We sell vacuum equipment to teaching and repair laboratories, and need a bench pump of our own for small chambers and for backing high-vacuum pumps.
It is a two-stage, oil-sealed rotary vane vacuum pump with its own electric motor.

1. Volume: 3,000 a year. It is a middle-priced product: buyers expect a long life, but won't pay for laboratory luxury.
2. Pumping speed: at least 0.5 L/s with the inlet near atmospheric pressure.
3. Total pressure with the inlet closed: 2 Pa or lower.
4. Supply: 220 V, 50 Hz, single phase, with earthed metalwork.
5. The inlet takes a vacuum hose of 20 mm bore. It must stop loose particles and stay clean when idle.
6. It pumps air and water vapour. Water must not build up in the oil during damp work; any setting for this is made by hand.
7. If the pump stops under vacuum, its oil must not be drawn into the customer's chamber.
8. Exhaust leaves by one outlet, with splashed oil caught and returned.
9. It holds at least 0.4 L of oil. The level shows from the front, and oil is filled and drained without dismantling.
10. Room temperature: 5 to 40 °C.
11. Size without hose and cord: at most 500 mm long, 170 mm wide and 270 mm high.
12. Mass: at most 18 kg, carried by one person with one hand.
13. Valves and vanes can be reached without disturbing the motor.

We are a machine shop for iron and steel, with light sheet-metal work. Two limits apply. Sheet and tube parts are deburred in a vibratory trough, which bends anything longer than 150 times its wall. Each pump is built by one fitter with hand tools.

---

**What 0.5 L/s asks of the first stage**

A four-pole motor on 50 Hz turns at about 1,400 r/min, or 23.3 turns a second. The first stage must therefore take in 21.4 cm³ a turn before any loss. A 50 mm bore with a 42.94 mm rotor set 3.5 mm off centre traps about 410 mm² between two vanes, twice a turn. Over 32 mm of length that is 26 cm³, or 0.61 L/s, so about 18% may be lost to leakage.

The second stage has the same bore and is 18 mm long, a ratio of 1.8. Near atmospheric pressure it can't swallow all that the first stage delivers. A relief reed on the first stage lets the surplus out.

Compression takes little power: its peak is about 0.37 × 100 kPa × 0.61 L/s = 23 W. Friction and cold oil take most of the rest, so I buy a 180 W capacitor motor, which gives 1.2 N m.

**In line, on one bracket**

A belt drive would allow a slower pump, but it puts a 148 mm motor beside a 116 mm pump: 264 mm against the 170 mm allowed. A two-pole motor would halve the displacement, but would double the vane tips' rubbing speed from 3.7 to 7.3 m/s. I choose direct drive at 1,400 r/min.

The oil case stands in front, the motor behind, and a grey iron bracket between them. The bracket is sand cast, and its 40 mm pump register and 70 mm motor register are bored in one set-up, so the fitter has nothing to align. Iron costs mass here, but comes from the same foundry as the pump plates. A window through the bracket gives access to the coupling. With one side open, fingers could reach the turning coupling, so a cover closes each side. The second cover adds about 0.13 kg, and a leaking shaft seal shows only with a cover off.

Two rails of 28 × 18 × 1.6 mm box tube carry the bracket. They are 230 mm long, 144 times their wall; a 1.5 mm wall would break the trough's limit. The 154 mm side covers are 1.5 mm thick for the same reason.

**Two rotors and a link**

One rotor for both stages would need a split middle plate, because a 43 mm body can't pass through a 22 mm bearing. I use two steel rotors, joined inside the middle plate by a link with crossed tongues. Each vane slot is a closed window, so it doesn't split the journals.

The journals run in the iron plates with 0.03 mm of clearance. Atmospheric pressure on the first rotor gives 0.1 MPa × 43 × 32 = 138 N. Even on one 22 × 10 mm journal that is 0.63 MPa, light for oiled steel on cast iron, which bears 2 MPa or more.

Vanes are phenolic laminate, 6.44 mm thick in 6.5 mm slots. They are 0.16 and 0.10 mm shorter than their stators, because laminate grows with heat and water. Opposite vanes move together, so the springs between them change length by only about 0.6 mm a turn, while each vane travels 7 mm.

**Holding a 0.03 mm seal**

The rotor nearly touches the bore at the top, with a nominal gap of 0.03 mm. Drive plate, two stators, middle plate and end cover are cast iron, ground and honed. They are bolted up on an arbor, with rings that set the gap, and the dowel holes are then reamed through them together. This gives the gap without a tight position tolerance on every piece. The price is that the five pieces can only be replaced as a set.

**Oil where it is wanted, and nowhere else**

The stack stands in the oil. All its oil enters through one nozzle, then runs through drilled galleries to the bearings and the shaft seal, and through a 0.8 mm jet to the second stage. An aluminium dam 6 mm high keeps a pool over both valve reeds, which helps them to seal.

When the pump stops, the nozzle must shut. A solenoid valve would need wires through the oil case. Instead, a small impeller on the shaft swirls the oil and lifts a lever; when the swirl dies, the lever's weight puts a rubber head on the nozzle. The paddle has five times the head's arm.

**Damp gas and the exhaust**

A hand knob on the case opens an air hole of 0.8 mm. The air passes a sprung ball into the second stage's closed pocket, so that vapour is pushed out before it condenses. Exhaust leaves the reeds under a splash baffle and rises into a polypropylene separator, where it strikes the roof and turns down to reach the outlet tube. Oil drops back through the vents.

**Making the outside**

At 3,000 a year the oil case earns a die. It is A380 with seven fins a side along the draw, sides of 2 to 2.5 mm and a 5.5 mm roof for the screw threads. The handle, separator, fill plug and terminal cover are injection moulded. Valve stops, baffle, flanges and lever are laser cut, and bent where needed, so they need no press tools. Hubs and tubes are turned from bar and nickel plated; no paint or zinc lies on the vacuum side.

The shop buys the motor, valve reeds, lip seals, O-rings, sight glass, drain plug, inlet screen, circlip, switch, fuse and cord.

**Carrying it**

The handle stands over the bracket, between the pump and the motor, so their weights largely balance. It is glass-filled nylon. At 18 kg the hand pulls with 177 N. Taken as a free-ended beam over 82 mm, the hollow bar sees 177 × 82 / 4 = 3,630 N mm; over a section modulus of about 130 mm³ that is 28 MPa. Moist PA6-GF30 bears about 100 MPa, and over half of that when hot, so the bar holds. Steel bushes take the screws' preload.

**Order of assembly**

1. Fit the feet to the rails, and the rails to the bracket.
2. Load the rotors with springs and vanes, and build the stack on the drive plate from the front. Fit the reeds, oil valve, impeller and pump hub.
3. Screw the stack to the bracket. The dam goes on before the fourth screw, whose head hangs over it; the baffle follows.
4. Add the cushion and the motor with its hub.
5. Fit the gasket and case, with a serrated washer under the lower right screw, which stays dry. Then fit the inlet, ballast valve, separator and fill plug.
6. Add the side covers, rating plate and handle, then wire the cord, fuse and switch.

**Check against the brief**

- Volume and price: the processes suit 3,000 a year; not costed, which must be done before release. Long life isn't shown: wear of vanes, bearings and seals needs an endurance run.
- Speed: 0.61 L/s swept against 0.5; the delivered flow is to be tested.
- 2 Pa: to be tested.
- Supply: met for the voltage, with a 220 V motor, a two-pole switch and a 4 A fuse. The motor frame is earthed. The earth path from there to the painted pump parts is to be tested. Serrated washers under the motor's mounting screws bite through the bracket's paint. Thread-locked screws on paint alone would give the oil case no sure earth, so its lower right screw has a dry thread and a serrated washer; that thread and the flange under the washer are masked from paint. The rails and side covers have no such washer yet: each needs one, under a screw with a dry thread.
- Inlet: met, with a 20 mm nipple, a mesh screen with 0.2 mm openings and a rubber cap.
- Damp work: to be tested. The knob is meant for three turns at most; well beyond that it comes off.
- No oil drawn back: to be tested. The swirl that opens the valve is only estimated, so the lever must be tried on the first pump.
- Exhaust: one outlet; oil return to be tested. There is no filter element, so fine mist will pass. Whether the room may take it is still to be asked of the buyer; if not, the spout needs a filter.
- Oil: met, with 0.5 L at two thirds of the glass. The case floor falls away from the drain plug because of its draft, so the motor end must be lifted for the last of the oil.
- 5 to 40 °C: cold start and hot running to be tested.
- Size: met, at 441.5 × 148 × 237 mm over the drain plug, motor cowl and exhaust spout.
- Mass: not shown. The sum is about 17.5 kg with oil and cord, against 18, but it assumes 6 kg for the motor. The maker's figure is needed; if the total is over, the bracket must lose iron. One-handed balance is to be tried.
- Service: met. With the two tubes drawn and four screws out, the case comes off, and the stack opens from the front.
- Trough limit: met by the rails (144) and the side covers (103). The valve reeds, 50 mm long and 0.3 mm thick (167), must stay out of the trough. They would break its limit, so they are bought photo-etched, which leaves no burrs but costs more than cutting them here.
- One fitter with hand tools: met; the press fits are small enough for a hand press, and the registers and dowels align the rest.

design.py (build123d, millimetres) builds the pieces and their assembly, and ends with product, the parts list, where each made piece names the folder of its shop programs. Its other words: bodies: what moves as one, the first standing still; joins: how the copies of a body hold; joints: a tree, each at 0 in the pose drawn; holds_by: the pair that keeps a setting, or hand, or load; loose: taken away before the rest moves; stops: copies that meet at the end of a range; followers: pushed along until they touch; springs: their two ends; order: each copy with the way it comes from, and how far; show: about six seconds of the product at work; comes_out: pulls right out; limbs: a latch, tab or flap that bends as part of its piece; yearly: how many are made in a year; spec: the ratings, loads, sizes and flows of such a product; harnesses: wires and cables with their ends, holds and runs, cut to length; fills: oil, gas, sand, potting or vacuum in a vessel, not drawn; tolerances: datums, sizes and fits that matter, by piece. Part 1 of 3:

FILE: design.py
"""Two-stage oil-sealed rotary vane vacuum pump: 0.5 L/s, driven by a 180 W motor at 1400 r/min.

The shaft runs along x, and x = 0 is the bracket's pump face. Places (u, v) are y and z from the shaft.
Gas: inlet, screen, high stage, transfer port, low stage, exhaust reed, oil case, mist separator.
Oil: sump, shut-off valve, gallery, the three bearings and the shaft seal, jet, low stage, valve pool, sump.
"""
from math import cos, radians, sin, sqrt, tan

from build123d import *


AXIS = 106  # height of the shaft
PITCH = {3: 0.5, 4: 0.7, 5: 0.8, 6: 1}  # ISO 261 coarse
THREAD_DEPTH = {4: 9, 6: 14}
FIT, RUN = 0.04, 0.03  # clearances of a spigot and of a journal, off the shaft
LEAD = 0.5  # lead-in chamfer
EDGE_BREAK = 0.5  # on milled edges that a hand meets
STOCK = 2  # on cast faces that are machined
THIN, THICK = 1, 1.5  # sheet gauges; bends have an inside radius of one thickness
GASKET, GASKET_SHUT = 1, 0.8

# Base
FOOT_H, FOOT_D, FOOT_SOLE, FOOT_WEB, FOOT_SPAN = 11, 24, 19, 5, 208
RAIL_L, RAIL_W, RAIL_H, RAIL_WALL, RAIL_R, RAIL_X = 230, 28, 18, 1.6, 2, 52
BRACKET_L, BRACKET_W, DECK = 74, 116, 184
SOLE, RAIL_Y = FOOT_H + RAIL_H, (BRACKET_W - RAIL_W) / 2
RAIL_SCREWS, ACCESS_D = (15, 59), 11
WINDOW_X, WINDOW_Z = (7, 68), (64, 160)
PUMP_WALL, MODULE_THREAD, WELL_Z, WELL_L = 17, 9.5, 50, 46
SIDE_SCREWS = [(BRACKET_L / 2, 42), (BRACKET_L / 2, 171)]
HANDLE_X, HANDLE_H, HANDLE_LEG, HANDLE_BAR, HANDLE_SPAN, HANDLE_FLOOR = 54, 45, 17, 11, 99, 4
HANDLE_WALL = 3
HANDLE_BUSH = (6.4, 8, HANDLE_FLOOR)  # takes the screw's preload off the nylon
PLATE_L, PLATE_W, PLATE_T, PLATE_X = 38, 68, 0.5, 25

# Oil case; half sizes of a section are (side, corner, top, bottom, knee)
CASE_Z, CASE_FRONT, CASE_WALL, CASE_PAD, FLANGE_T, FLANGE_H = 118.5, -134, 3, 7, 7, 130
CASE_L = -CASE_FRONT - GASKET_SHUT
CASE_REAR, CASE_NOSE = (49.5, 44.5, 64.5, 64.5, 50), (48, 43, 60.5, 60.5, 49)
ROOM_REAR, ROOM_NOSE, GASKET_EYE = (47.5, 42, 59, 61.5, 48.5), (45.5, 40, 55, 58, 48), (46, 41, 59, 59, 48)
FINS, FIN_PITCH, FIN_TIP = 7, 15.2, 58.5
CASE_SCREWS, CASE_HOLE = [(y, CASE_Z + z) for y in (-51, 51) for z in (-59, 59)], 6.4
GLASS_Z, GLASS_D = 142, 28
DRAIN_Z, DRAIN_D, DRAIN_L, FILL_D, PLUG_PITCH = 68.5, 12, 12, 18, 1.5  # the drain takes a DIN 910 plug
FILL, BALLAST, SEPARATOR, INLET = (-106, 28), (-95, -22), (-60.5, -19), (-25, 21)
SEAT_D = {FILL: 26, BALLAST: 22, SEPARATOR: 49, INLET: 29}
SCREW_STEP = {BALLAST: (0, 14), SEPARATOR: (17.5, 0), INLET: (0, 17)}
COLLAR_D, NECK_D = {BALLAST: 14, INLET: 24}, {BALLAST: 12, INLET: 20}  # the inlet takes a 20 mm vacuum hose
RING_SHUT, CLAMP_T = 2.4, 3
TUBE_HOLE = {BALLAST: 14.5, INLET: 17.5}
CUP_D, CUP_H, COLLAR_T, CUP_RING = 25, 3, 1.5, (19, 2)  # the recess for the inlet's collar and O-ring
SEPARATOR_D, SEPARATOR_H, SPOUT_D, SPOUT_H, PLASTIC_WALL = 48, 38, 22, 18, 2
VENT_D, VENT_Y = 8, 15

# Pumping module: 26 cm3 a turn, stage ratio 1.8
BORE_D, OFFSET, SEAL_GAP, END_PLAY = 50, 3.5, 0.03, 0.06
ROTOR_D = BORE_D - 2 * (OFFSET + SEAL_GAP)
DRIVE_T, HIGH_T, MIDDLE_T, LOW_T, COVER_T = 12, 32, 24, 18, 18
HIGH_X = -DRIVE_T - HIGH_T
MIDDLE_X = HIGH_X - MIDDLE_T
LOW_X = MIDDLE_X - LOW_T
COVER_X = LOW_X - COVER_T
STACK_TOP, STACK_W, STACK_BOTTOM, STACK_CIRCLE = 34, 72, -36, 63
STACK_SCREWS = [(STACK_CIRCLE / 2 * sin(radians(a)), STACK_CIRCLE / 2 * cos(radians(a)) - OFFSET) for a in range(0, 360, 72)]
# The five iron pieces are a matched set. They are bolted up on an arbor that fills the three bearings, with each stator pressed
# down on a ring of ROTOR_D + 2 * SEAL_GAP, and the dowel holes are then drilled and reamed through them together.
DOWELS, DOWEL_D = [(28, -21), (-29, -19)], 5  # uneven, so that each piece fits one way
DRIVE_W, DRIVE_V = 78, (-43, 52)
MODULE_SCREWS = [(u, v) for u in (-32, 32) for v in (-36, 45.5)]
SPIGOT_D, SPIGOT_L, RECESS_D, RECESS_H = 40, 15, 46.5, 1.9
JOURNAL_D, SEAL_D, SEAL_L = 18, 30, 7  # ISO 6194 lip seal
SEAL_ROOM_D, SEAL_ROOM_L = 27, 1.5  # full of oil, behind the shaft seal
INNER_D, INNER_L, LINK_SLOT = 22, 10, 18  # the journals in the middle plate, and the socket in each
LINK_D, LINK_WEB, TONGUE_L, TONGUE_T = 13, 3.4, 6.5, 6.4
SLOT, SLOT_RELIEF, VANE_T, VANE_L, VANE_TIP_R = 6.5, 0.2, 6.44, 22, 4
VANE_W = {"High": HIGH_T - 0.16, "Low": LOW_T - 0.1}  # the laminate grows with heat and water
POCKET_D, POCKET_L, POCKET_STEP = 4.2, 6, 9
HIGH_ANGLE, LOW_ANGLE = 45, 135  # the slots, from the top toward the inlet
PORT_U, PORT_V, PORT_D, SCALLOP_D, SCALLOP_L, VALVE_D = 12, 20, 7, 9, 8, 6
PORT_SPOT_D, PORT_SPOT_L = 8, 4.5  # the spot face on which the slanted transfer port's drill starts
RELIEF_AT, EXHAUST_AT = 5.5, LOW_T / 2  # from the stator's front face
REED_SCREWS, REED_W, REED_T, REED_ROOT, REED_END, REED_LIFT = (21, 29), 10, 0.3, 15, 33, 5
REED_HOLE = 4.1  # close on the two screws, which keep the reed's head over its port
POOL_X, POOL_U, DAM_T, DAM_WALL, DAM_THREAD = (-83, -16.5), (-18.5, 33.5), 6, 4, 11
INLET_SOCKET, INLET_DEPTH, INLET_BORE, BALLAST_SOCKET, SOCKET_L = 16, 10, 10, 10, 9
INLET_V, BALLAST_V, AIR_D, JET_D = 9, 7.5, 3, 2

# All oil enters through the shut-off valve. The jet meters it at the far end, so the gallery stays at about 0.8 bar absolute.
OIL_V, GALLERY_D, OIL_JET_D, OILWAY_D, OILWAY_TAP = -2, 3, 0.8, 3.3, 6
GALLERY, SEAL_FEED, OIL_JET = (30.5, OIL_V), (12, OIL_V), (-23, OIL_V)
COVER_WAY, DRIVE_WAY = (DRIVE_W / 2, 7, 10.5), (DRIVE_W / 2, 11, DRIVE_T / 2)  # plugged cross drillings: from u, to u, at z
MIDDLE_WAY, JET_WAY = (DRIVE_W / 2, 9, MIDDLE_T / 2), (-STACK_W / 2, -9, 9.5)

# Oil shut-off: swirl from the impeller lifts the lever, and its weight shuts the nozzle at rest. The paddle has five times the head's arm.
NOZZLE, NOZZLE_D, NOZZLE_L = (23.7, OIL_V), 8, 10.5
LAND_D, LAND_V, MOAT_W, MOAT_DEPTH = 1.5, 3.7, 4, 0.7  # a narrow land keeps the suction on the head small
SHANK_D, SHANK_L, ORIFICE_D, ORIFICE_AT = 6, 6, 1, 7.5
PIVOT, PIVOT_D, POST_D, POST_L = (NOZZLE[0] - LAND_V, 9), 7, 10, 7
HEAD_D, HEAD_H, HEAD_FLOOR, FINGER_W, BARB_D = 6, 7.5, 2, 2.4, 3.2
PADDLE_U, PADDLE_V, PADDLE_L, LEVER_V, LEVER_W, LEVER_LIFT = (-42, -28.5), 3, 16, 13, 8, 4
STOP_D, STOP_HOLE, STOP_L, STOP_IN, STOP_ARM = 4, 4.03, 20, 9, 30
STOP_PIN = tuple((Pos(PIVOT) * Rot(0, 0, -LEVER_LIFT) * Pos(-STOP_ARM, LEVER_V - PIVOT[1] + (LEVER_W + STOP_D) / 2)).position)[:2]
STUB_D, STUB_L, TANG_D, TANG_FLATS, TANG_L = 12, 14.5, 8, 6.5, 1.3
IMPELLER_L, IMPELLER_W, BLADES, BLADE_L, BLADE_H, BLADE_OUT = 50, 10, 4, 16, 7, 8

# Inlet and gas ballast; the inlet pipe hangs from the case, and the ballast tube stands on the floor of its socket
TUBE_Z, INLET_TOP = AXIS + STACK_TOP - SOCKET_L, 230
NIPPLE_BORE, SCREEN_SEAT, SCREEN_DEPTH, SCREEN_T = 13, 16, 5, 0.5
CLIP_D, CLIP_T, CLIP_GROOVE = 16.8, 1, 1.1  # DIN 472
KNOB_Z, KNOB_H, KNOB_D, SKIRT_D, SKIRT_H = 185.5, 19, 17.5, 16, 7
KNOB_THREAD, KNOB_PITCH, KNOB_TAP, KNOB_ROOM, AIR_HOLE_D, AIR_HOLE_Z = 10, 1, 13, 17, 0.8, 14
DISC_D, DISC_T, DISC_SHUT, BALL_D, BALL_BORE, BALL_ROOM = 8.7, 2, 1.7, 4, 4.5, 15
RETAINER_D, RETAINER_L, RETAINER_BORE = 5, 3, 2.5
BALL_Z = BALL_ROOM - sqrt(BALL_D ** 2 - AIR_D ** 2) / 2
GROOVE = {1.5: (1.15, 2), 2: (1.55, 2.65)}  # O-ring cord: depth under the bore, width
GROOVE_Z, KNOB_RING_Z = 4, KNOB_Z + 4.4 - TUBE_Z

# Coupling
HUB_D, COLLAR_OUT, JAW_L, JAW_GAP, CUSHION_LEG = 30, 42, 10, 11, 6
JAW_X, PUMP_HUB_L, MOTOR_HUB_L, COLLAR_SPAN = 32, 14, 22, (9, 17)
PUMP_SHAFT, MOTOR_SHAFT, KEY_L = 12, 14, 10
KEY = {12: (4, 2.5, 1.8), 14: (5, 3, 2.3)}  # DIN 6885: width, depth in the shaft, depth in the hub

# Motor, IEC 71 B14, and its terminal box
MOTOR_SPIGOT, MOTOR_CIRCLE, MOTOR_FLANGE, MOTOR_SHAFT_L = 70, 85, 105, 30
MOTOR_SCREWS = [(MOTOR_CIRCLE / 2 * cos(radians(a)), MOTOR_CIRCLE / 2 * sin(radians(a))) for a in range(45, 360, 90)]
SHELL_X, SHELL_L, SHELL_R, SHELL_FIN, TIE_R = 96, 120, 66, 73, 68
COWL_X, COWL_L, COWL_R = 218, 79, 74
BOX_X, BOX_W, PAD_Z, BOX_Z, BOX_SCREWS = 131, 66, 170, 178.5, 54
BOX_H, BOX_WALL, TURRET_H, GLAND_D, GLAND_H = 28.5, 2.5, 40, 12, 14.5
SWITCH_L, SWITCH_W, SWITCH_DEPTH, TAB_STEP, ROCK = 27.2, 22.2, 13, 11, 24  # the usual panel cut-out of a two-pole rocker
EARTH = (BOX_X + 19, 0)
FUSE_X, FUSE_Z, FUSE_FLOOR, FUSE_TAG = BOX_X - 20, 10, 2.5, 12  # for an IEC 60127 link, 5 x 20
CAPACITOR, CAPACITOR_D, CAPACITOR_L = (110, 56, 65), 36, 80
PLUG, CORD_D, CORD_L, HANK_X, HANK_R = (165, 245, 18), 6.4, 1800, 225, 55  # H05VV-F 3G0.75

UP = (Align.CENTER, Align.CENTER, Align.MIN)
DOWN = (Align.CENTER, Align.CENTER, Align.MAX)
CUT = Mode.SUBTRACT


def along(x, u=0, v=0, way=1):
    """A place beside the shaft whose z points to the motor, or with way -1 to the front."""
    return Plane((x, u, AXIS + v), x_dir=(0, way, 0), z_dir=(way, 0, 0)).location


def facing(way, *points):
    return Locations(*[Plane(point, z_dir=way) for point in points])


def half_section(points):
    """The face between the z axis and an outline of (r, z)."""
    ends = [(0, z) for r, z in (points[-1], points[0]) if r]
    return Face(Wire.make_polygon([(r, 0, z) for r, z in [*points, *ends]]))


def folded(plane, thickness, *points):
    """The section of a bent sheet, from the corners of its middle line."""
    with BuildSketch(plane) as section:
        with BuildLine():
            FilletPolyline(*points, radius=1.5 * thickness)
        trace(line_width=thickness)
    return section.sketch


def tapped(d, depth=None):
    depth = depth or THREAD_DEPTH[d]
    Hole(d / 2, depth)
    Hole((d - PITCH[d]) / 2, depth + 3 * PITCH[d])


def groove(root_d, z, width):
    corners = [(root_d / 2 + r, 0, z + h * width / 2) for r, h in ((0, -1), (4, -1), (4, 1), (0, 1))]
    revolve(Face(Wire.make_polygon(corners)), Axis.Z, mode=CUT)


def ring_groove(bore, cord, z):
    return bore - 2 * GROOVE[cord][0], z, GROOVE[cord][1]


def seat(fitting):
    """Height of a fitting's spot face in the sloping top of the case."""
    run = fitting[0] - SEAT_D[fitting] / 2 - CASE_FRONT
    return round(CASE_Z + CASE_NOSE[2] + (CASE_REAR[2] - CASE_NOSE[2]) * run / CASE_L - 0.3, 1)


def screws_of(fitting):
    (x, y), (dx, dy) = fitting, SCREW_STEP[fitting]
    return [(x - dx, y - dy), (x + dx, y + dy)]


def vane_reach(angle):
    """From the shaft to the tip of a vane that lies on the bore."""
    a = radians(angle)
    return sqrt((BORE_D / 2 - VANE_TIP_R) ** 2 - (OFFSET * sin(a)) ** 2) - OFFSET * cos(a) + VANE_TIP_R


SPRING_L = vane_reach(HIGH_ANGLE) + vane_reach(HIGH_ANGLE + 180) - 2 * (VANE_L - POCKET_L)
VANE_SPRING = {"wire": 0.5, "outer": 3.8, "active_coils": 14, "free_length": 21, "fitted_length": SPRING_L}
BALL_SPRING = {"wire": 0.3, "outer": 3.8, "active_coils": 12, "free_length": 10.5, "fitted_length": BALL_Z - RETAINER_L - 1.2}


# ---- Base

def window():
    """The room for the coupling, open to both sides, with a well below it."""
    (x0, x1), (z0, z1), side = WINDOW_X, WINDOW_Z, BRACKET_W / 2
    half = [(x1, side), (x0, side), (x0, side - 5), (PUMP_WALL, 38)]  # the wall thickens under the module's screws
    with BuildPart() as room:
        with BuildSketch(Plane.XY.offset(z0)):
            Polygon(*half, *[(x, -y) for x, y in reversed(half)], align=None)
        extrude(amount=z1 - z0)
        fillet(room.edges().filter_by(Plane.XY).filter_by_position(Axis.Y, 1 - side, side - 1), 3)
        with BuildPart() as well:
            with Locations((x1 - WELL_L / 2, 0, WELL_Z)):
                Box(WELL_L, BRACKET_W - 2 * x0, z0 - WELL_Z + 10, align=UP)
            fillet(well.edges(), 4)
    return room.part


def make_bracket():
    with BuildPart() as bracket:
        with Locations((BRACKET_L / 2, 0, SOLE)):
            Box(BRACKET_L, BRACKET_W, DECK - SOLE, align=UP)
        chamfer(bracket.edges(), EDGE_BREAK)
        add(window(), mode=CUT)
        with Locations(along(0)):
            Hole(SPIGOT_D / 2, PUMP_WALL)
            Hole(RECESS_D / 2, RECESS_H)
            with Locations(*MODULE_SCREWS):
                tapped(6, MODULE_THREAD)
        with Locations(along(BRACKET_L)):  # IEC 71 B14 register and screws
            Hole(MOTOR_SPIGOT / 2, 10)
            with Locations(*MOTOR_SCREWS):
                Hole(3.3, 10)
        with facing((-1, 0, 0), *[(0, y, z) for y, z in CASE_SCREWS]):
            tapped(6)
        with facing((0, 0, -1), *[(x, y, SOLE) for x in RAIL_SCREWS for y in (-RAIL_Y, RAIL_Y)]):
            tapped(6)
        with Locations((HANDLE_X, 0, DECK)), GridLocations(0, HANDLE_SPAN, 1, 2):
            tapped(6)
        for side in (-1, 1):
            with facing((0, side, 0), *[(x, side * BRACKET_W / 2, z) for x, z in SIDE_SCREWS]):
                tapped(4)
    return bracket.part


def make_rail():
    with BuildPart() as rail:
        with BuildSketch(Plane.YZ):
            RectangleRounded(RAIL_W, RAIL_H, RAIL_R)
            RectangleRounded(RAIL_W - 2 * RAIL_WALL, RAIL_H - 2 * RAIL_WALL, RAIL_R - RAIL_WALL, mode=CUT)
        extrude(amount=RAIL_L / 2, both=True)
        with BuildSketch(Plane.XZ):
            Trapezoid(RAIL_L, RAIL_H, 45)
        extrude(amount=RAIL_W, both=True, mode=Mode.INTERSECT)
        with GridLocations(FOOT_SPAN, 0, 2, 1):
            Hole(2.75)
        with Locations(*[(x - RAIL_X, 0) for x in RAIL_SCREWS]):
            Hole(3.3)
            Cylinder(ACCESS_D / 2, RAIL_H, align=DOWN, mode=CUT)  # lets the screw's head in
    return rail.part


def make_foot():
    with BuildPart() as foot:
        Cone(FOOT_SOLE / 2, FOOT_D / 2, FOOT_H, align=UP)
        fillet(foot.edges().sort_by(Axis.Z)[0], 1.5)
        Cone(5.75, 5.5, FOOT_H - FOOT_WEB, align=UP, mode=CUT)
        Hole(2.6)
    return foot.part


def handle_room():
    """Under the grip: the opening for the hand, and the channel in the bar."""
    with BuildPart() as room:
        with BuildSketch():
            Rectangle(2 * HANDLE_LEG, HANDLE_SPAN - HANDLE_LEG + 1.5)
        extrude(amount=HANDLE_H - HANDLE_BAR, taper=3)
        fillet(room.edges().filter_by(Axis.X).group_by(Axis.Z)[-1], 2)
        with BuildSketch():
            RectangleRounded(HANDLE_LEG - 5.5, HANDLE_SPAN - HANDLE_LEG, 2.5)
        extrude(amount=HANDLE_H - HANDLE_WALL, taper=0.6)
        fillet(room.edges().group_by(Axis.Z)[-1], HANDLE_WALL / 2)
    return room.part


def make_handle():
    with BuildPart() as handle:
        with BuildSketch():
            RectangleRounded(HANDLE_LEG, HANDLE_SPAN + HANDLE_LEG, 3)
        extrude(amount=HANDLE_H, taper=0.6)
        fillet(handle.edges().group_by(Axis.Z)[-1], 1.5)
        add(handle_room(), mode=CUT)
        for side in (-1, 1):  # the grip's upper edges are eased between the legs
            with BuildSketch(Plane((side * HANDLE_LEG / 2, 0, HANDLE_H), x_dir=(0, 1, 0), z_dir=(side, 0, -1))):
                SlotOverall(HANDLE_SPAN - HANDLE_LEG, 4.4)
            extrude(amount=5, both=True, mode=CUT)
        with GridLocations(0, HANDLE_SPAN, 1, 2):
            Hole(HANDLE_BUSH[1] / 2 + 0.1)
            with Locations((0, 0, HANDLE_FLOOR)):
                Cone(5.25, 5.7, HANDLE_H - HANDLE_FLOOR, align=UP, mode=CUT)
    return handle.part


def make_side_cover():
    with BuildPart() as cover:
        with BuildSketch():
            RectangleRounded(BRACKET_L - 1, DECK - SOLE - 1, 1.5)
            with GridLocations(0, SIDE_SCREWS[1][1] - SIDE_SCREWS[0][1], 1, 2):
                Circle(2.25, mode=CUT)
        extrude(amount=THICK)  # stiff enough to be tumbled
    return cover.part


def make_rating_plate():
    with BuildPart() as plate:
        with BuildSketch():
            RectangleRounded(PLATE_L, PLATE_W, 1.5)
        extrude(amount=PLATE_T)
    return plate.part


# ---- Oil case and what sits on it

def case_outline(side, corner, top, bottom, knee):
    """The corners are drawn in beyond the knee, to let a key reach the screws."""
    half = [(corner, -bottom), (corner + 0.5, -knee - 5), (side, -knee), (side, knee), (corner + 0.5, knee + 5), (corner, top)]
    return half + [(-y, z) for y, z in reversed(half)]


def case_section(sizes):
    with BuildSketch() as section:
        Polygon(*case_outline(*sizes), align=None)
        fillet(section.vertices(), 1.5)
    return section.sketch


def case_room():
    with BuildPart() as room:
        with BuildSketch(Plane.YZ):
            add(case_section(ROOM_REAR))
        with BuildSketch(Plane.YZ.offset(CASE_WALL - CASE_L)):
            add(case_section(ROOM_NOSE))
        loft(ruled=True)
        for z, d, depth, root, tip in ((GLASS_Z, GLASS_D, CASE_PAD, 7, 4), (DRAIN_Z, DRAIN_D, DRAIN_L, 4.5, 3.5)):
            with facing((1, 0, 0), (-CASE_L, 0, z - CASE_Z)):
                Cone(d / 2 + root, d / 2 + tip, depth, align=UP, mode=CUT)
        fillet(room.edges(Select.NEW) + room.edges().group_by(Axis.X)[0], 1)
    return room.part


def case_casting():
    with BuildPart() as case:
        with BuildSketch(Plane.YZ):
            add(case_section(CASE_REAR))
        with BuildSketch(Plane.YZ.offset(-CASE_L)):
            add(case_section(CASE_NOSE))
        loft(ruled=True)
        with BuildSketch(Plane.ZY) as fins:
            with GridLocations(FIN_PITCH, 0, FINS, 1):
                RectangleRounded(4.6, 2 * FIN_TIP, 2)
        extrude(fins.sketch, CASE_L, taper=0.52)
        fillet(case.edges(Select.NEW), 0.8)
        with BuildSketch(Plane.ZY):
            RectangleRounded(FLANGE_H, BRACKET_W, 5)
            with GridLocations(0, BRACKET_W, 1, 2):
                Rectangle((FINS - 1) * FIN_PITCH, 14, mode=CUT)
        extrude(amount=FLANGE_T, taper=2)
        add(case_room(), mode=CUT)
        with facing((1, 0, 0), (-CASE_L, 0, DRAIN_Z - CASE_Z)):  # the drain is cored
            Cone(DRAIN_D / 2 - 1.3, DRAIN_D / 2 - 1.7, DRAIN_L, align=UP, mode=CUT)
        with facing((1, 0, 0), (-CASE_L, 0, GLASS_Z - CASE_Z)):  # and so is the seat of the glass
            Cone(GLASS_D / 2 - 0.4, GLASS_D / 2 - 0.8, CASE_PAD, align=UP, mode=CUT)
    return case.part


def make_oil_case():
    with BuildPart() as case:
        add(case_casting())
        with BuildSketch(Plane((INLET[0] + GASKET_SHUT, INLET[1], seat(INLET) - CASE_Z))):
            SlotCenterPoint((0, 0), SCREW_STEP[INLET], SEAT_D[INLET])
        extrude(amount=5, mode=CUT)
        with Locations((GASKET_SHUT, 0, -CASE_Z)):
            with facing((1, 0, 0), *[(0, y, z) for y, z in CASE_SCREWS]):
                Hole(CASE_HOLE / 2, 10)
            for z, d in ((GLASS_Z, GLASS_D), (DRAIN_Z, DRAIN_D)):
                with facing((-1, 0, 0), (CASE_FRONT, 0, z)):
                    CounterSinkHole(d / 2, d / 2 + LEAD, DRAIN_L + 1, 90)
            for fitting in (FILL, BALLAST, SEPARATOR):
                with Locations((*fitting, seat(fitting))):
                    Cylinder(SEAT_D[fitting] / 2, 5, align=UP, mode=CUT)
            with Locations((*INLET, seat(INLET))):
                Hole(CUP_D / 2, CUP_H)
            for fitting, d in {FILL: FILL_D, **TUBE_HOLE}.items():
                with Locations((*fitting, seat(fitting))):
                    Hole(d / 2, 8)
            with Locations((*SEPARATOR, seat(SEPARATOR))), GridLocations(0, 2 * VENT_Y, 1, 2):
                Hole(VENT_D / 2, 8)
            with Locations(*[(*at, seat(fitting)) for fitting in SCREW_STEP for at in screws_of(fitting)]):
                Hole(2, 9)
    return case.part


def make_case_gasket():
    """Hard gasket fibre, which bears the full torque of the case screws."""
    with BuildPart() as gasket:
        with BuildSketch():
            RectangleRounded(BRACKET_W, FLANGE_H + 1, 5)
            add(case_section(GASKET_EYE), mode=CUT)
            with Locations(*[(y, z - CASE_Z) for y, z in CASE_SCREWS]):
                Circle(3.3, mode=CUT)
        extrude(amount=GASKET_SHUT)
    return gasket.part


def make_fill_plug():
    with BuildPart() as plug:
        with BuildSketch():
            RegularPolygon(8.5, 6, major_radius=False)
        extrude(amount=13.5, taper=1)
        fillet(plug.edges().group_by(Axis.Z)[1], 4)
        fillet(plug.edges().group_by(Axis.Z)[-1], 1)
        revolve(half_section([(FILL_D / 2 - 1, -10), (FILL_D / 2, -9), (FILL_D / 2, 0), (12.5, 0), (12.5, 2.5), (12, 3)]), Axis.Z)
        with Locations((0, 0, -10)):
            Cone(6.4, 6, 21.3, align=UP, mode=CUT)
        fillet(plug.edges(Select.LAST).sort_by(Axis.Z)[-1], 0.6)
    return plug.part


def make_separator():
    """Gas from the vents strikes the roof, sheds its oil, and turns down to reach the dip tube."""
    step = SCREW_STEP[SEPARATOR][0]
    with BuildPart() as separator:
        Cone(SEPARATOR_D / 2, SEPARATOR_D / 2 - 0.7, SEPARATOR_H, align=UP)
        fillet(separator.edges().sort_by(Axis.Z)[-1], 2)
        with BuildPart(mode=CUT) as room:
            Cone(SEPARATOR_D / 2 - PLASTIC_WALL, SEPARATOR_D / 2 - PLASTIC_WALL - 0.7, SEPARATOR_H - PLASTIC_WALL, align=UP)
            fillet(room.edges().sort_by(Axis.Z)[-1], 0.6)
            with BuildSketch(), GridLocations(2 * step + 8, 0, 2, 1):
                SlotCenterToCenter(8, 7.6)
            extrude(amount=SEPARATOR_H, taper=-0.6, mode=CUT)
        with Locations((0, 0, SEPARATOR_H)):
            Cone(SPOUT_D / 2, SPOUT_D / 2 - 0.25, SPOUT_H, align=UP)
            Cone(SPOUT_D / 2 - 0.25, SPOUT_D / 2, SPOUT_H, align=DOWN)
            fillet(separator.edges().filter_by(GeomType.CIRCLE).filter_by(lambda rim: abs(rim.radius - SPOUT_D / 2) < 0.1), 0.8)
            Cone(SPOUT_D / 2 - PLASTIC_WALL, SPOUT_D / 2 - 1.75, SPOUT_H, align=UP, mode=CUT)
            Cone(SPOUT_D / 2 - 1.75, SPOUT_D / 2 - PLASTIC_WALL, SPOUT_H, align=DOWN, mode=CUT)
        with GridLocations(2 * step, 0, 2, 1):
            Cone(2.6, 2.25, SEPARATOR_H, align=UP, mode=CUT)
    return separator.part


def make_separator_gasket():
    with BuildPart() as gasket:
        Cylinder(SEPARATOR_D / 2, GASKET, align=UP)
        with GridLocations(0, 2 * VENT_Y, 1, 2):
            Hole(VENT_D / 2 + 0.5)
        with GridLocations(2 * SCREW_STEP[SEPARATOR][0], 0, 2, 1):
            Hole(2.25)
    return gasket.part


def tube_flange(fitting, width):
    step = SCREW_STEP[fitting][1]
    with BuildPart() as flange:
        with BuildSketch() as outline:
            Circle(step + 6)
            Rectangle(width, 4 * step, mode=Mode.INTERSECT)
            fillet(outline.vertices(), 1.5)
        extrude(amount=CLAMP_T)
        Hole(NECK_D[fitting] / 2 + 0.15)
        with GridLocations(0, 2 * step, 1, 2):
            Hole(2.4)
    return flange.part


def make_inlet_flange():
    """Lies flat on the case, and holds the pipe's collar down on its O-ring."""
    return tube_flange(INLET, 28)


def make_ballast_flange():
    """Squeezes an O-ring onto the case until it bears on the tube's collar. Its ends stand clear, so its screws take 0.2 N m only."""
    return tube_flange(BALLAST, 20)


def tube_foot(socket, length):
    r = socket / 2 - 0.05
    return [(r - LEAD, 0), (r, 1), (r, length)]


INLET_L, NIPPLE_R, COLLAR_Z = INLET_TOP - TUBE_Z, NECK_D[INLET] / 2, seat(INLET) - COLLAR_T - TUBE_Z
STEP_Z, CLIP_Z = COLLAR_Z - 1.2, INLET_L - SCREEN_DEPTH + SCREEN_T  # the step centres the O-ring, and stops the push of a hose
INLET_PIPE = [*tube_foot(INLET_SOCKET, STEP_Z), (CUP_RING[0] / 2, STEP_Z), (CUP_RING[0] / 2, COLLAR_Z), (COLLAR_D[INLET] / 2, COLLAR_Z),
              (COLLAR_D[INLET] / 2, COLLAR_Z + COLLAR_T), (NIPPLE_R, COLLAR_Z + COLLAR_T), (NIPPLE_R, INLET_L - 3), (NIPPLE_R - 1, INLET_L)]
HOSE_GROOVES = [(NECK_D[INLET] - 1.5, INLET_L - z, 2.65) for z in (8, 15, 22)]


def make_inlet_pipe():
    with BuildPart() as pipe:
        revolve(half_section(INLET_PIPE), Axis.Z)
        for cut in (ring_groove(INLET_SOCKET, 2, GROOVE_Z), *HOSE_GROOVES):
            groove(*cut)
        Hole(INLET_BORE / 2)
        with Locations((0, 0, INLET_L)):
            CounterBoreHole(NIPPLE_BORE / 2, SCREEN_SEAT / 2, SCREEN_DEPTH, INLET_L / 2)
        with Locations((0, 0, CLIP_Z)):
            Cylinder(CLIP_D / 2, CLIP_GROOVE, align=UP, mode=CUT)
    return pipe.part


def make_inlet_screen():
    with BuildPart() as screen:
        with BuildSketch():
            Circle(SCREEN_SEAT / 2 - 0.15)
            for ring in range(4):
                with PolarLocations(1.9 * ring, max(1, 6 * ring)):
                    Circle(0.6, mode=CUT)
        extrude(amount=SCREEN_T)
    return screen.part


def make_screen_clip():
    with BuildPart() as clip:
        add(ring(CLIP_D - 3.5, CLIP_D, CLIP_T))
        Box(CLIP_D, 4, CLIP_T, align=(Align.MIN, Align.CENTER, Align.MIN), mode=CUT)
    return clip.part


def make_inlet_cap():
    with BuildPart() as cap:
        revolve(half_section([(13, -20), (13, -17), (11.7, -13), (11.5, 2)]), Axis.Z)
        fillet(cap.edges().sort_by(Axis.Z)[-1], 5)
        revolve(half_section([(NIPPLE_R + 0.5, -20), (NIPPLE_R - 0.2, -18), (NIPPLE_R - 0.2, -3), (NIPPLE_R - 1, 0)]), Axis.Z, mode=CUT)
    return cap.part


BALLAST_L, GLAND_TOP = KNOB_Z + KNOB_ROOM - DISC_SHUT - TUBE_Z, KNOB_Z + SKIRT_H - 0.3 - TUBE_Z
GLAND_R, THREAD_TOP = NECK_D[BALLAST] / 2 - 0.05, KNOB_Z + KNOB_TAP - 0.6 - TUBE_Z
SHOULDER = seat(BALLAST) + RING_SHUT - TUBE_Z
BALLAST_TUBE = [*tube_foot(BALLAST_SOCKET, SHOULDER - 15), (COLLAR_D[BALLAST] / 2, SHOULDER - 10), (COLLAR_D[BALLAST] / 2, SHOULDER),
                (GLAND_R, SHOULDER), (GLAND_R, GLAND_TOP),
                (KNOB_THREAD / 2, GLAND_TOP), (KNOB_THREAD / 2, THREAD_TOP - 0.8), (KNOB_THREAD / 2 - 0.8, THREAD_TOP),
                (3.25, THREAD_TOP), (3.25, BALLAST_L)]
RETAINER = [(RETAINER_D / 2 + 0.01, 0), (RETAINER_D / 2 + 0.01, RETAINER_L - 0.5), (RETAINER_D / 2 - 0.15, RETAINER_L)]
THREAD_RELIEF = (KNOB_THREAD - 1.5, GLAND_TOP + 0.75, 1.5)
KNOB = [(SKIRT_D / 2 - 0.3, 0), (SKIRT_D / 2, 0.3), (SKIRT_D / 2, SKIRT_H), (KNOB_D / 2, SKIRT_H + 0.75),
        (KNOB_D / 2, KNOB_H - 0.8), (KNOB_D / 2 - 0.8, KNOB_H)]


def make_ballast_tube():
    with BuildPart() as tube:
        revolve(half_section(BALLAST_TUBE), Axis.Z)
        for cut in (ring_groove(BALLAST_SOCKET, 1.5, GROOVE_Z), ring_groove(NECK_D[BALLAST], 1.5, KNOB_RING_Z), THREAD_RELIEF):
            groove(*cut)
        Hole(AIR_D / 2)
        Hole(BALL_BORE / 2, BALL_ROOM)  # the ball seats on the step
        Hole(RETAINER_D / 2, RETAINER_L)
        with Locations((0, 0, BALLAST_L)):
            Hole(BALL_BORE / 2, BALLAST_L - 2 * BALL_ROOM)
    return tube.part


def make_spring_retainer():
    with BuildPart() as retainer:
        revolve(half_section(RETAINER), Axis.Z)
        Hole(RETAINER_BORE / 2)
    return retainer.part


def make_ballast_knob():
    with BuildPart() as knob:
        revolve(half_section(KNOB), Axis.Z)  # knurled above the skirt
        with facing((0, 0, -1), (0, 0, 0)):
            CounterSinkHole(NECK_D[BALLAST] / 2, NECK_D[BALLAST] / 2 + LEAD, SKIRT_H, 90)
            Hole(KNOB_THREAD / 2, KNOB_TAP)
            Hole((KNOB_THREAD - KNOB_PITCH) / 2, KNOB_ROOM)
        with facing((0, -1, 0), (0, -KNOB_D / 2, AIR_HOLE_Z)):
            Hole(AIR_HOLE_D / 2, KNOB_D / 2)
    return knob.part


def make_ballast_disc():
    with BuildPart() as disc:
        Cylinder(DISC_D / 2, DISC_T, align=UP)
    return disc.part


# ---- Pumping module

def stack_casting(thickness, stock=0):
    """The common outline of the stators, middle plate and end cover, with stock on the faces that are cut."""
    half = [(22, STACK_BOTTOM), (STACK_W / 2, -24), (STACK_W / 2, STACK_TOP + STOCK)]
    with BuildPart() as casting:
        with BuildSketch(Plane.XY.offset(-stock)) as outline:
            Polygon(*half, *[(-u, v) for u, v in reversed(half)], align=None)
            with Locations(GALLERY):
                Circle(DRIVE_W / 2 - GALLERY[0])
            fillet(outline.vertices().filter_by(lambda corner: corner.Y < STACK_TOP and corner.X < STACK_W / 2 + 1), 6)
        extrude(amount=thickness + 2 * stock, taper=1)
    return casting.part


def stack_piece(thickness, gallery_depth=None):
    add(stack_casting(thickness))
    split(bisect_by=Plane.XZ.offset(-STACK_TOP))
    with Locations(*STACK_SCREWS):
        Hole(2.75)
    with Locations(*DOWELS):
        Hole(DOWEL_D / 2)
    with Locations((*GALLERY, thickness)):
        Hole(GALLERY_D / 2, gallery_depth)


def oilway(start, end, z):
    with facing((start, 0, 0), (start, OIL_V, z)):
        Hole(2, OILWAY_TAP)
        Hole(OILWAY_D / 2, abs(start - end))


def on_top(z, *places):
    return facing((0, 1, 0), *[(u, STACK_TOP, z) for u in places])


def scallop(side, z):
    """The ends of the slot along the bore's rim that opens a chamber to the transfer port."""
    return Vector(side * PORT_U, PORT_V, z), Vector(side * PORT_V, PORT_U, z)


HIGH_OUTLET, LOW_INLET = scallop(-1, 0), scallop(1, LOW_T)


def stator(thickness, valve_at, start, end):
    with BuildPart() as block:
        stack_piece(thickness)
        with Locations((0, -OFFSET)):
            Hole(BORE_D / 2)
        with BuildSketch(Plane((start + end) / 2, x_dir=end - start)):
            SlotCenterToCenter((end - start).length, SCALLOP_D)
        extrude(amount=SCALLOP_L, both=True, mode=CUT)
        with on_top(valve_at, -PORT_U):
            Hole(VALVE_D / 2, STACK_TOP)
        with on_top(valve_at, *REED_SCREWS):
            tapped(4)
    return block.part


def make_high_stator():
    with BuildPart() as high:
        add(stator(HIGH_T, RELIEF_AT, *HIGH_OUTLET))
        with on_top(INLET[0] - HIGH_X, INLET[1]):
            CounterSinkHole(INLET_SOCKET / 2, INLET_SOCKET / 2 + LEAD, INLET_DEPTH, 90)
            Hole(INLET_BORE / 2, STACK_TOP - INLET_V)
    return high.part


def make_low_stator():
    return stator(LOW_T, EXHAUST_AT, *LOW_INLET)


def make_middle_plate():
    with BuildPart() as plate:
        stack_piece(MIDDLE_T)
        Hole(INNER_D / 2)
        oilway(*MIDDLE_WAY)  # the oil passes round the link on its way to the jet
        oilway(*JET_WAY)
        with Locations(OIL_JET):  # a vane always stands between this jet and the low stage's inlet
            Hole(OIL_JET_D / 2, JET_WAY[2])
        with facing((-2 * PORT_U, 0, MIDDLE_T), (-PORT_U, PORT_V, MIDDLE_T)):  # from the high outlet to the low inlet
            CounterBoreHole(PORT_D / 2, PORT_SPOT_D / 2, PORT_SPOT_L)
        with on_top(MIDDLE_T / 2, *REED_SCREWS):
            tapped(4, DAM_THREAD)
    return plate.part


def make_end_cover():
    with BuildPart() as cover:
        stack_piece(COVER_T, COVER_T - COVER_WAY[2])
        Hole(JOURNAL_D / 2)
        with facing((0, 0, -1), (0, 0, 0)):
            CounterSinkHole(SEAL_D / 2, SEAL_D / 2 + LEAD, SEAL_L, 90)
        oilway(*COVER_WAY)
        with on_top(BALLAST[0] - COVER_X, BALLAST[1]):
            CounterSinkHole(BALLAST_SOCKET / 2, BALLAST_SOCKET / 2 + LEAD, SOCKET_L, 90)
            Hole(AIR_D / 2, STACK_TOP - BALLAST_V + 1.5)
        with Locations((BALLAST[1], BALLAST_V, COVER_T)):  # a vane always stands between this jet and the inlet
            Hole(JET_D / 2, LOW_X - BALLAST[0])
        with Locations(NOZZLE):
            Hole(SHANK_D / 2, SHANK_L + 1)
            Hole(JET_D / 2, COVER_WAY[2])
        with Locations(PIVOT):
            tapped(4)
        with Locations(STOP_PIN):
            Hole(STOP_HOLE / 2, STOP_IN + 1)
    return cover.part


def drive_casting(stock=0):
    with BuildPart() as casting:
        with BuildSketch(Plane.XY.offset(-stock)), Locations((0, DRIVE_V[1])):
            RectangleRounded(DRIVE_W, DRIVE_V[1] - DRIVE_V[0] + STOCK, 6, align=(Align.CENTER, Align.MAX))
        extrude(amount=DRIVE_T + 2 * stock, taper=1)
    return casting.part


def make_drive_plate():
    with BuildPart() as plate:
        add(drive_casting())
        split(bisect_by=Plane.ZX.offset(DRIVE_V[0]))
        Cylinder((SPIGOT_D - FIT) / 2, DRIVE_T + SPIGOT_L, align=UP)
        chamfer(plate.edges().sort_by(Axis.Z)[-1], LEAD)
        Hole(JOURNAL_D / 2)
        with Locations((0, 0, DRIVE_T + SPIGOT_L)):
            CounterSinkHole(SEAL_D / 2, SEAL_D / 2 + LEAD, SEAL_L, 90)
            Hole(SEAL_ROOM_D / 2, SEAL_L + SEAL_ROOM_L)
        for places, d in ((STACK_SCREWS, 5), (DOWELS, DOWEL_D), (MODULE_SCREWS, 6.6)):
            with Locations(*places):
                Hole(d / 2)
        oilway(*DRIVE_WAY)
        with Locations(GALLERY):
            Hole(GALLERY_D / 2, DRIVE_WAY[2])
        with Locations((*SEAL_FEED, DRIVE_WAY[2])):  # the high stage draws the oil on from the seal's room, through the bearing
            Cylinder(JET_D / 2, SPIGOT_L, align=UP, mode=CUT)
    return plate.part


def shaft(start, *steps):
    """The outline of a stepped shaft, from (diameter, end) of each step, with a lead-in at each end."""
    points = []
    for d, end in steps:
        points += [(d / 2, start), (d / 2, end)]
        start = end
    (r0, z0), (r1, z1) = points[0], points[-1]
    return [(r0 - LEAD, z0), (r0, z0 + LEAD), *points[1:-1], (r1, z1 - LEAD), (r1 - LEAD, z1)]


# Each rotor stands on its inner face. The vane slot is a window through the body, so both journals are solid.
HIGH_W, LOW_W = HIGH_T - END_PLAY, LOW_T - END_PLAY
HIGH_STEPS = [(INNER_D - RUN, 0), (ROTOR_D, HIGH_W), (JOURNAL_D - RUN, JAW_X - PUMP_HUB_L - HIGH_X - END_PLAY / 2),
              (PUMP_SHAFT - 0.02, JAW_X - HIGH_X - 0.5)]
LOW_STEPS = [(INNER_D - RUN, 0), (ROTOR_D, LOW_W), (JOURNAL_D - RUN, LOW_W + COVER_T + 2),
             (STUB_D, LOW_W + COVER_T + STUB_L), (TANG_D - 0.1, LOW_W + COVER_T + STUB_L + TANG_L)]
KEY_Z = JAW_X - PUMP_HUB_L / 2 - HIGH_X


def rotor_outline(steps):
    points = shaft(-INNER_L, *steps)
    r, z = points[6]
    return [*points[:6], (r, z - 1.5), (r - 0.8, z), *points[7:]]  # lead-in for the bearing and the seal's lip


def link_socket():
    with BuildPart() as socket:
        with BuildSketch(Plane.XY.offset(-INNER_L)):
            SlotOverall(LINK_SLOT, SLOT, rotation=90)
        extrude(amount=TONGUE_L)
    return socket.part


def rotor(steps):
    revolve(half_section(rotor_outline(steps)), Axis.Z)
    with Locations((0, 0, -SLOT_RELIEF)):
        Box(SLOT, BORE_D, steps[1][1] + 2 * SLOT_RELIEF, align=UP, mode=CUT)
    add(link_socket(), mode=CUT)


def make_high_rotor():
    width, depth, _ = KEY[PUMP_SHAFT]
    with BuildPart() as high:
        rotor(HIGH_STEPS)
        with BuildSketch(Plane.YZ.offset(PUMP_SHAFT / 2 - depth)), Locations((0, KEY_Z)):
            SlotOverall(KEY_L, width, rotation=90)
        extrude(amount=depth, mode=CUT)
    return high.part


def make_low_rotor():
    with BuildPart() as low:
        rotor(LOW_STEPS)
        with Locations((0, 0, LOW_STEPS[-1][1])):
            tapped(4)
            with GridLocations(TANG_FLATS + 3.9, 0, 2, 1):
                Box(4, TANG_D, TANG_L, align=DOWN, mode=CUT)
    return low.part


LINK = shaft(-LINK_WEB / 2 - TONGUE_L, (LINK_D, LINK_WEB / 2 + TONGUE_L))


def make_rotor_link():
    with BuildPart() as link:
        revolve(half_section(LINK), Axis.Z)
        with Locations(Pos(0, 0, LINK_WEB / 2), Pos(0, 0, -LINK_WEB / 2) * Rot(180, 0, 90)):
            with GridLocations(TONGUE_T + LINK_D, 0, 2, 1):
                Box(LINK_D, LINK_D, TONGUE_L, align=UP, mode=CUT)
    return link.part


def vane(width):
    half = VANE_T / 2
    drop = VANE_TIP_R - sqrt(VANE_TIP_R ** 2 - half ** 2)
    with BuildPart() as blade:
        with BuildSketch():
            with BuildLine():
                ThreePointArc((half, -drop), (0, 0), (-half, -drop))
                Polyline((-half, -drop), (-half, -VANE_L), (half, -VANE_L), (half, -drop))
            make_face()
        extrude(amount=width / 2, both=True)
        with facing((0, -1, 0), (0, -VANE_L, -POCKET_STEP / 2), (0, -VANE_L, POCKET_STEP / 2)):
            Hole(POCKET_D / 2, POCKET_L)
    return blade.part


def make_high_vane():
    return vane(VANE_W["High"])


def make_low_vane():
    return vane(VANE_W["Low"])


def ring(bore, outside, length):
    with BuildPart() as tube:
        Cylinder(outside / 2, length, align=UP)
        Hole(bore / 2)
    return tube.part


def coil(spring):
    return ring(spring["outer"] - 2 * spring["wire"], spring["outer"], spring["fitted_length"])


def make_vane_spring():
    return coil(VANE_SPRING)


def make_ball_spring():
    return coil(BALL_SPRING)


REED_TIP = -PORT_U - REED_W / 2


def make_reed():
    with BuildPart() as reed:
        with BuildSketch() as outline:
            with Locations(((REED_ROOT + REED_END) / 2, 0)):
                Rectangle(REED_END - REED_ROOT, REED_W)
            with Locations((-PORT_U, 0)):
                Circle(REED_W / 2)
                Rectangle(REED_END, 6, align=(Align.MIN, Align.CENTER))
            fillet(outline.vertices(), 0.9)
            with Locations(*[(u, 0) for u in REED_SCREWS]):
                Circle(REED_HOLE / 2, mode=CUT)
        extrude(amount=REED_T)
    return reed.part


def make_lift_stop():
    rise = (REED_ROOT - REED_TIP) * tan(radians(REED_LIFT))
    with BuildPart() as stop:
        extrude(folded(Plane.XZ, THICK, (REED_END, THICK / 2), (REED_ROOT, THICK / 2), (REED_TIP, THICK / 2 + rise)), REED_W / 2, both=True)
        with Locations(*[(u, 0) for u in REED_SCREWS]):
            Hole(2.25)
    return stop.part


BAFFLE_X, BAFFLE_FOOT, BAFFLE_W, BAFFLE_RISER, BAFFLE_H = MIDDLE_X + MIDDLE_T / 2, 18, 56, 11, 12


def make_valve_dam():
    """Holds the oil that leaves the exhaust valve in a pool over both reeds, whatever the level in the sump."""
    with BuildPart() as dam:
        with BuildSketch():
            length, width = POOL_U[1] - POOL_U[0], POOL_X[1] - POOL_X[0]
            with Locations((sum(POOL_U) / 2, BAFFLE_X - sum(POOL_X) / 2)):
                RectangleRounded(length + 2 * DAM_WALL, width + 2 * DAM_WALL, DAM_WALL)
                RectangleRounded(length, width, 1, mode=CUT)
            with Locations((REED_ROOT, 0)):
                RectangleRounded(POOL_U[1] + DAM_WALL - REED_ROOT - 1, BAFFLE_FOOT, 2, align=(Align.MIN, Align.CENTER))
            with Locations(*[(u, 0) for u in REED_SCREWS]):
                Circle(2.25, mode=CUT)
        extrude(amount=DAM_T)
    return dam.part


def baffle_roof():
    with BuildSketch() as roof, Locations((-PORT_U - 3, 0)):
        RectangleRounded(42, BAFFLE_W, 3)
    return roof.sketch


def make_splash_baffle():
    corners = [(REED_END, 0), (BAFFLE_RISER, 0), (BAFFLE_RISER, BAFFLE_H), (0, BAFFLE_H)]
    with BuildPart() as baffle:
        extrude(folded(Plane.XZ, THIN, *[(u, h + THIN / 2) for u, h in corners]), BAFFLE_FOOT / 2, both=True)
        with BuildSketch(Plane.XY.offset(BAFFLE_H)):
            add(baffle_roof())
        extrude(amount=THIN)
        with Locations(*[(u, 0) for u in REED_SCREWS]):
            Hole(2.25)
    return baffle.part


OIL_NOZZLE = shaft(-SHANK_L, (SHANK_D + 0.02, 0), (NOZZLE_D, NOZZLE_L))
LEVER_POST = [(POST_D / 2, 0), (POST_D / 2, POST_L), (PIVOT_D / 2 - 0.1, POST_L), (PIVOT_D / 2 - 0.1, POST_L + THIN + 0.2)]


def make_oil_nozzle():
    with BuildPart() as nozzle:
        revolve(half_section(OIL_NOZZLE), Axis.Z)  # the shank is knurled
        with Locations((0, 0, -SHANK_L)):
            Hole(JET_D / 2, SHANK_L + ORIFICE_AT + 1)
        with facing((0, 1, 0), (0, LAND_V - MOAT_DEPTH, ORIFICE_AT)):
            add(ring(LAND_D, LAND_D + 2 * MOAT_W, 2), mode=CUT)
        with facing((0, 1, 0), (0, LAND_V, ORIFICE_AT)):
            Cylinder(LAND_D, 1, align=UP, mode=CUT)
            Hole(ORIFICE_D / 2, LAND_V)
    return nozzle.part


def make_lever_post():
    with BuildPart() as post:
        revolve(half_section(LEVER_POST), Axis.Z)
        Hole(2.1)
    return post.part


def finger():
    """The barb that carries the valve head, drawn from the head's face."""
    with BuildSketch() as barb, Locations((0, HEAD_FLOOR + BARB_D / 2)):
        Circle(BARB_D / 2)
        Rectangle(FINGER_W, HEAD_H - HEAD_FLOOR, align=(Align.CENTER, Align.MIN))
    return barb.sketch


def lever_arm():
    """The lever's flat part, down to where the paddle is bent off."""
    with BuildSketch() as arm:
        with Locations((PIVOT[0], LEVER_V)):
            Rectangle(PIVOT[0] - PADDLE_U[0], LEVER_W, align=(Align.MAX, Align.CENTER))
            with Locations((-HEAD_H, 0)):
                Rectangle(LEVER_W / 2, LEVER_V - OIL_V + HEAD_D / 2, align=Align.MAX)
        with Locations(PIVOT):
            Circle(PIVOT_D / 2 + 2.5)
            Circle(PIVOT_D / 2, mode=CUT)
        add(Pos(PIVOT[0], OIL_V) * Rot(0, 0, 90) * finger())
    return arm.sketch


def make_oil_lever():
    corners = [(LEVER_V, -THIN / 2), (PADDLE_V + THIN / 2, -THIN / 2), (PADDLE_V + THIN / 2, -PADDLE_L)]
    with BuildPart() as lever:
        extrude(lever_arm(), -THIN)
        extrude(folded(Plane.YZ.offset(PADDLE_U[0]), THIN, *corners), PADDLE_U[1] - PADDLE_U[0], dir=(1, 0, 0))
    return lever.part


def make_valve_head():
    with BuildPart() as head:
        Cone(HEAD_D / 2 - 0.15, HEAD_D / 2, HEAD_H, align=UP)
        extrude(Plane.XZ * finger(), THIN / 2, both=True, mode=CUT)
    return head.part


def impeller_hub():
    with BuildSketch() as hub:
        with PolarLocations(IMPELLER_L / 4, BLADES):
            Rectangle(IMPELLER_L / 2, IMPELLER_W)
        with BuildSketch(mode=CUT):
            Circle(TANG_D / 2 + 0.05)
            Rectangle(TANG_FLATS + 0.1, 2 * TANG_D, mode=Mode.INTERSECT)
    return hub.sketch


def make_impeller():
    section = folded(Plane.YZ.offset(IMPELLER_L / 2), THICK, (0, THICK / 2), (BLADE_OUT, THICK / 2), (BLADE_OUT, BLADE_H))
    with BuildPart() as impeller:
        extrude(impeller_hub(), THICK)
        blade = extrude(section, BLADE_L, dir=(-1, 0, 0), mode=Mode.PRIVATE)
        with PolarLocations(0, BLADES):
            add(blade)
    return impeller.part


# ---- Coupling: each hub's jaws stand on z = 0

PUMP_HUB = shaft(-PUMP_HUB_L, (HUB_D, JAW_L))
MOTOR_HUB = shaft(-MOTOR_HUB_L, (HUB_D, -COLLAR_SPAN[1]), (COLLAR_OUT, -COLLAR_SPAN[0]), (HUB_D, JAW_L))
SET_SCREW_Z = {PUMP_SHAFT: -PUMP_HUB_L / 2, MOTOR_SHAFT: -sum(COLLAR_SPAN) / 2}

def hub(outline, bore):
    width, _, depth = KEY[bore]
    with BuildPart() as half:
        revolve(half_section(outline), Axis.Z)
        with BuildSketch():
            Circle(HUB_D)
            with PolarLocations(0, 2), Locations((CUSHION_LEG / 2, CUSHION_LEG / 2)):
                Rectangle(HUB_D / 2, HUB_D / 2, align=Align.MIN, mode=CUT)
        extrude(amount=JAW_L, mode=CUT)
        Hole(bore / 2)
        Box(bore / 2 + depth, width, 3 * MOTOR_HUB_L, align=(Align.MIN, Align.CENTER, Align.CENTER), mode=CUT)
        with facing((1, 0, 0), (0, 0, SET_SCREW_Z[bore])):
            Cylinder(2, COLLAR_OUT, align=UP, mode=CUT)
    return half.part


def make_pump_hub():
    return hub(PUMP_HUB, PUMP_SHAFT)


def make_motor_hub():
    return hub(MOTOR_HUB, MOTOR_SHAFT)


def make_cushion():
    with BuildPart() as cushion:
        with BuildSketch() as cross:
            Rectangle(HUB_D - 1, CUSHION_LEG + 0.2)
            Rectangle(CUSHION_LEG + 0.2, HUB_D - 1)
            Circle(PUMP_SHAFT / 2 - 0.5)
            fillet(cross.vertices().filter_by(lambda corner: abs(corner.Y) > 1), 1)
        extrude(amount=JAW_GAP - 0.4)
        chamfer(cushion.edges().filter_by(Plane.XY), 0.7)  # leads the jaws in
    return cushion.part


# ---- Terminal cover

def cover_body(inset):
    """A cross-shaped hood with a turret for the switch; inset by the wall, it is the room inside."""
    with BuildPart() as body:
        for length, width, height in ((58, 40, BOX_H), (34, BOX_W - 1, BOX_H - 2), (34.2, 28.5, TURRET_H)):
            with BuildPart() as block:
                with BuildSketch():
                    RectangleRounded(length - 2 * inset, width - 2 * inset, 2.5 - inset / 3)
                extrude(amount=height - inset, taper=0.6)
                fillet(block.edges().group_by(Axis.Z)[-1], 0.5 if inset or height == TURRET_H else 1.5)
    return body.part


def make_terminal_cover():
    with BuildPart() as cover:
        with BuildSketch():
            RectangleRounded(BOX_W, BOX_W, 3)
        extrude(amount=BOX_WALL, taper=1)
        add(cover_body(0))
        with BuildPart() as ribs:
            with BuildSketch(), GridLocations(0, 11, 1, 4):
                Rectangle(62, 2)
            extrude(amount=BOX_H + 2, taper=0.6)
            fillet(ribs.edges().filter_by(Axis.Y).group_by(Axis.Z)[-1], 4)
        add(cover_body(BOX_WALL), mode=CUT)
        with Locations((0, 0, TURRET_H)):
            Box(SWITCH_L, SWITCH_W, 4 * BOX_WALL, mode=CUT)
        with facing((0, -1, 0), (0, -BOX_W / 2, GLAND_H)):
            Cone(11, 10.5, 2, align=DOWN)
            Hole(GLAND_D / 2 + 0.15, 6)
        with GridLocations(BOX_SCREWS, BOX_SCREWS, 2, 2):
            Hole(2.25)
    return cover.part


# ---- Bought: the motor, drawn from outside, with its key as part of the shaft and only the heads of its screws

def make_motor_shield():
    length = SHELL_X - BRACKET_L
    with BuildPart() as shield:
        revolve(half_section([(30, 0), (30, -2.5), (MOTOR_SPIGOT / 2 - 0.01, -2.5), (MOTOR_SPIGOT / 2 - 0.01, 0), (MOTOR_FLANGE / 2, 0),
                              (MOTOR_FLANGE / 2, 8), (SHELL_R - 5, 13), (SHELL_R - 4, 16), (SHELL_R - 1, 16), (SHELL_R, 17), (SHELL_R, length)]), Axis.Z)
        with BuildSketch(Plane.XY.offset(length)), PolarLocations(TIE_R - 3, 3, 30):
            RectangleRounded(17, 13, 4)
        extrude(amount=-9)
        Hole(MOTOR_SHAFT / 2 + 0.02)
        with Locations(*MOTOR_SCREWS):
            Hole(3, 12)
    return shield.part


def make_motor_frame():
    with BuildPart() as frame:
        with BuildSketch():
            Circle(SHELL_R)
            with PolarLocations(SHELL_R, 32, 360 / 64):
                Rectangle(2 * (SHELL_FIN - SHELL_R), 1.2)
            with PolarLocations(SHELL_R, 3, 30):
                RectangleRounded(13, 9, 2)
            with Locations((0, PAD_Z - AXIS + 3)):
                Rectangle(BOX_W + 8, 20, mode=CUT)
            Rectangle(BOX_W + 2, PAD_Z - AXIS, align=(Align.CENTER, Align.MIN))
        extrude(amount=SHELL_L)
        with Locations((*CAPACITOR[1:], CAPACITOR[0] - SHELL_X)):
            add(make_motor_capacitor(), mode=CUT)
        with facing((0, 1, 0), (EARTH[1], PAD_Z - AXIS, EARTH[0] - SHELL_X)):
            Hole(2, 10)
        with facing((0, 1, 0), (0, PAD_Z - AXIS, FUSE_X - SHELL_X)):
            Hole(1.5, 10)
    return frame.part
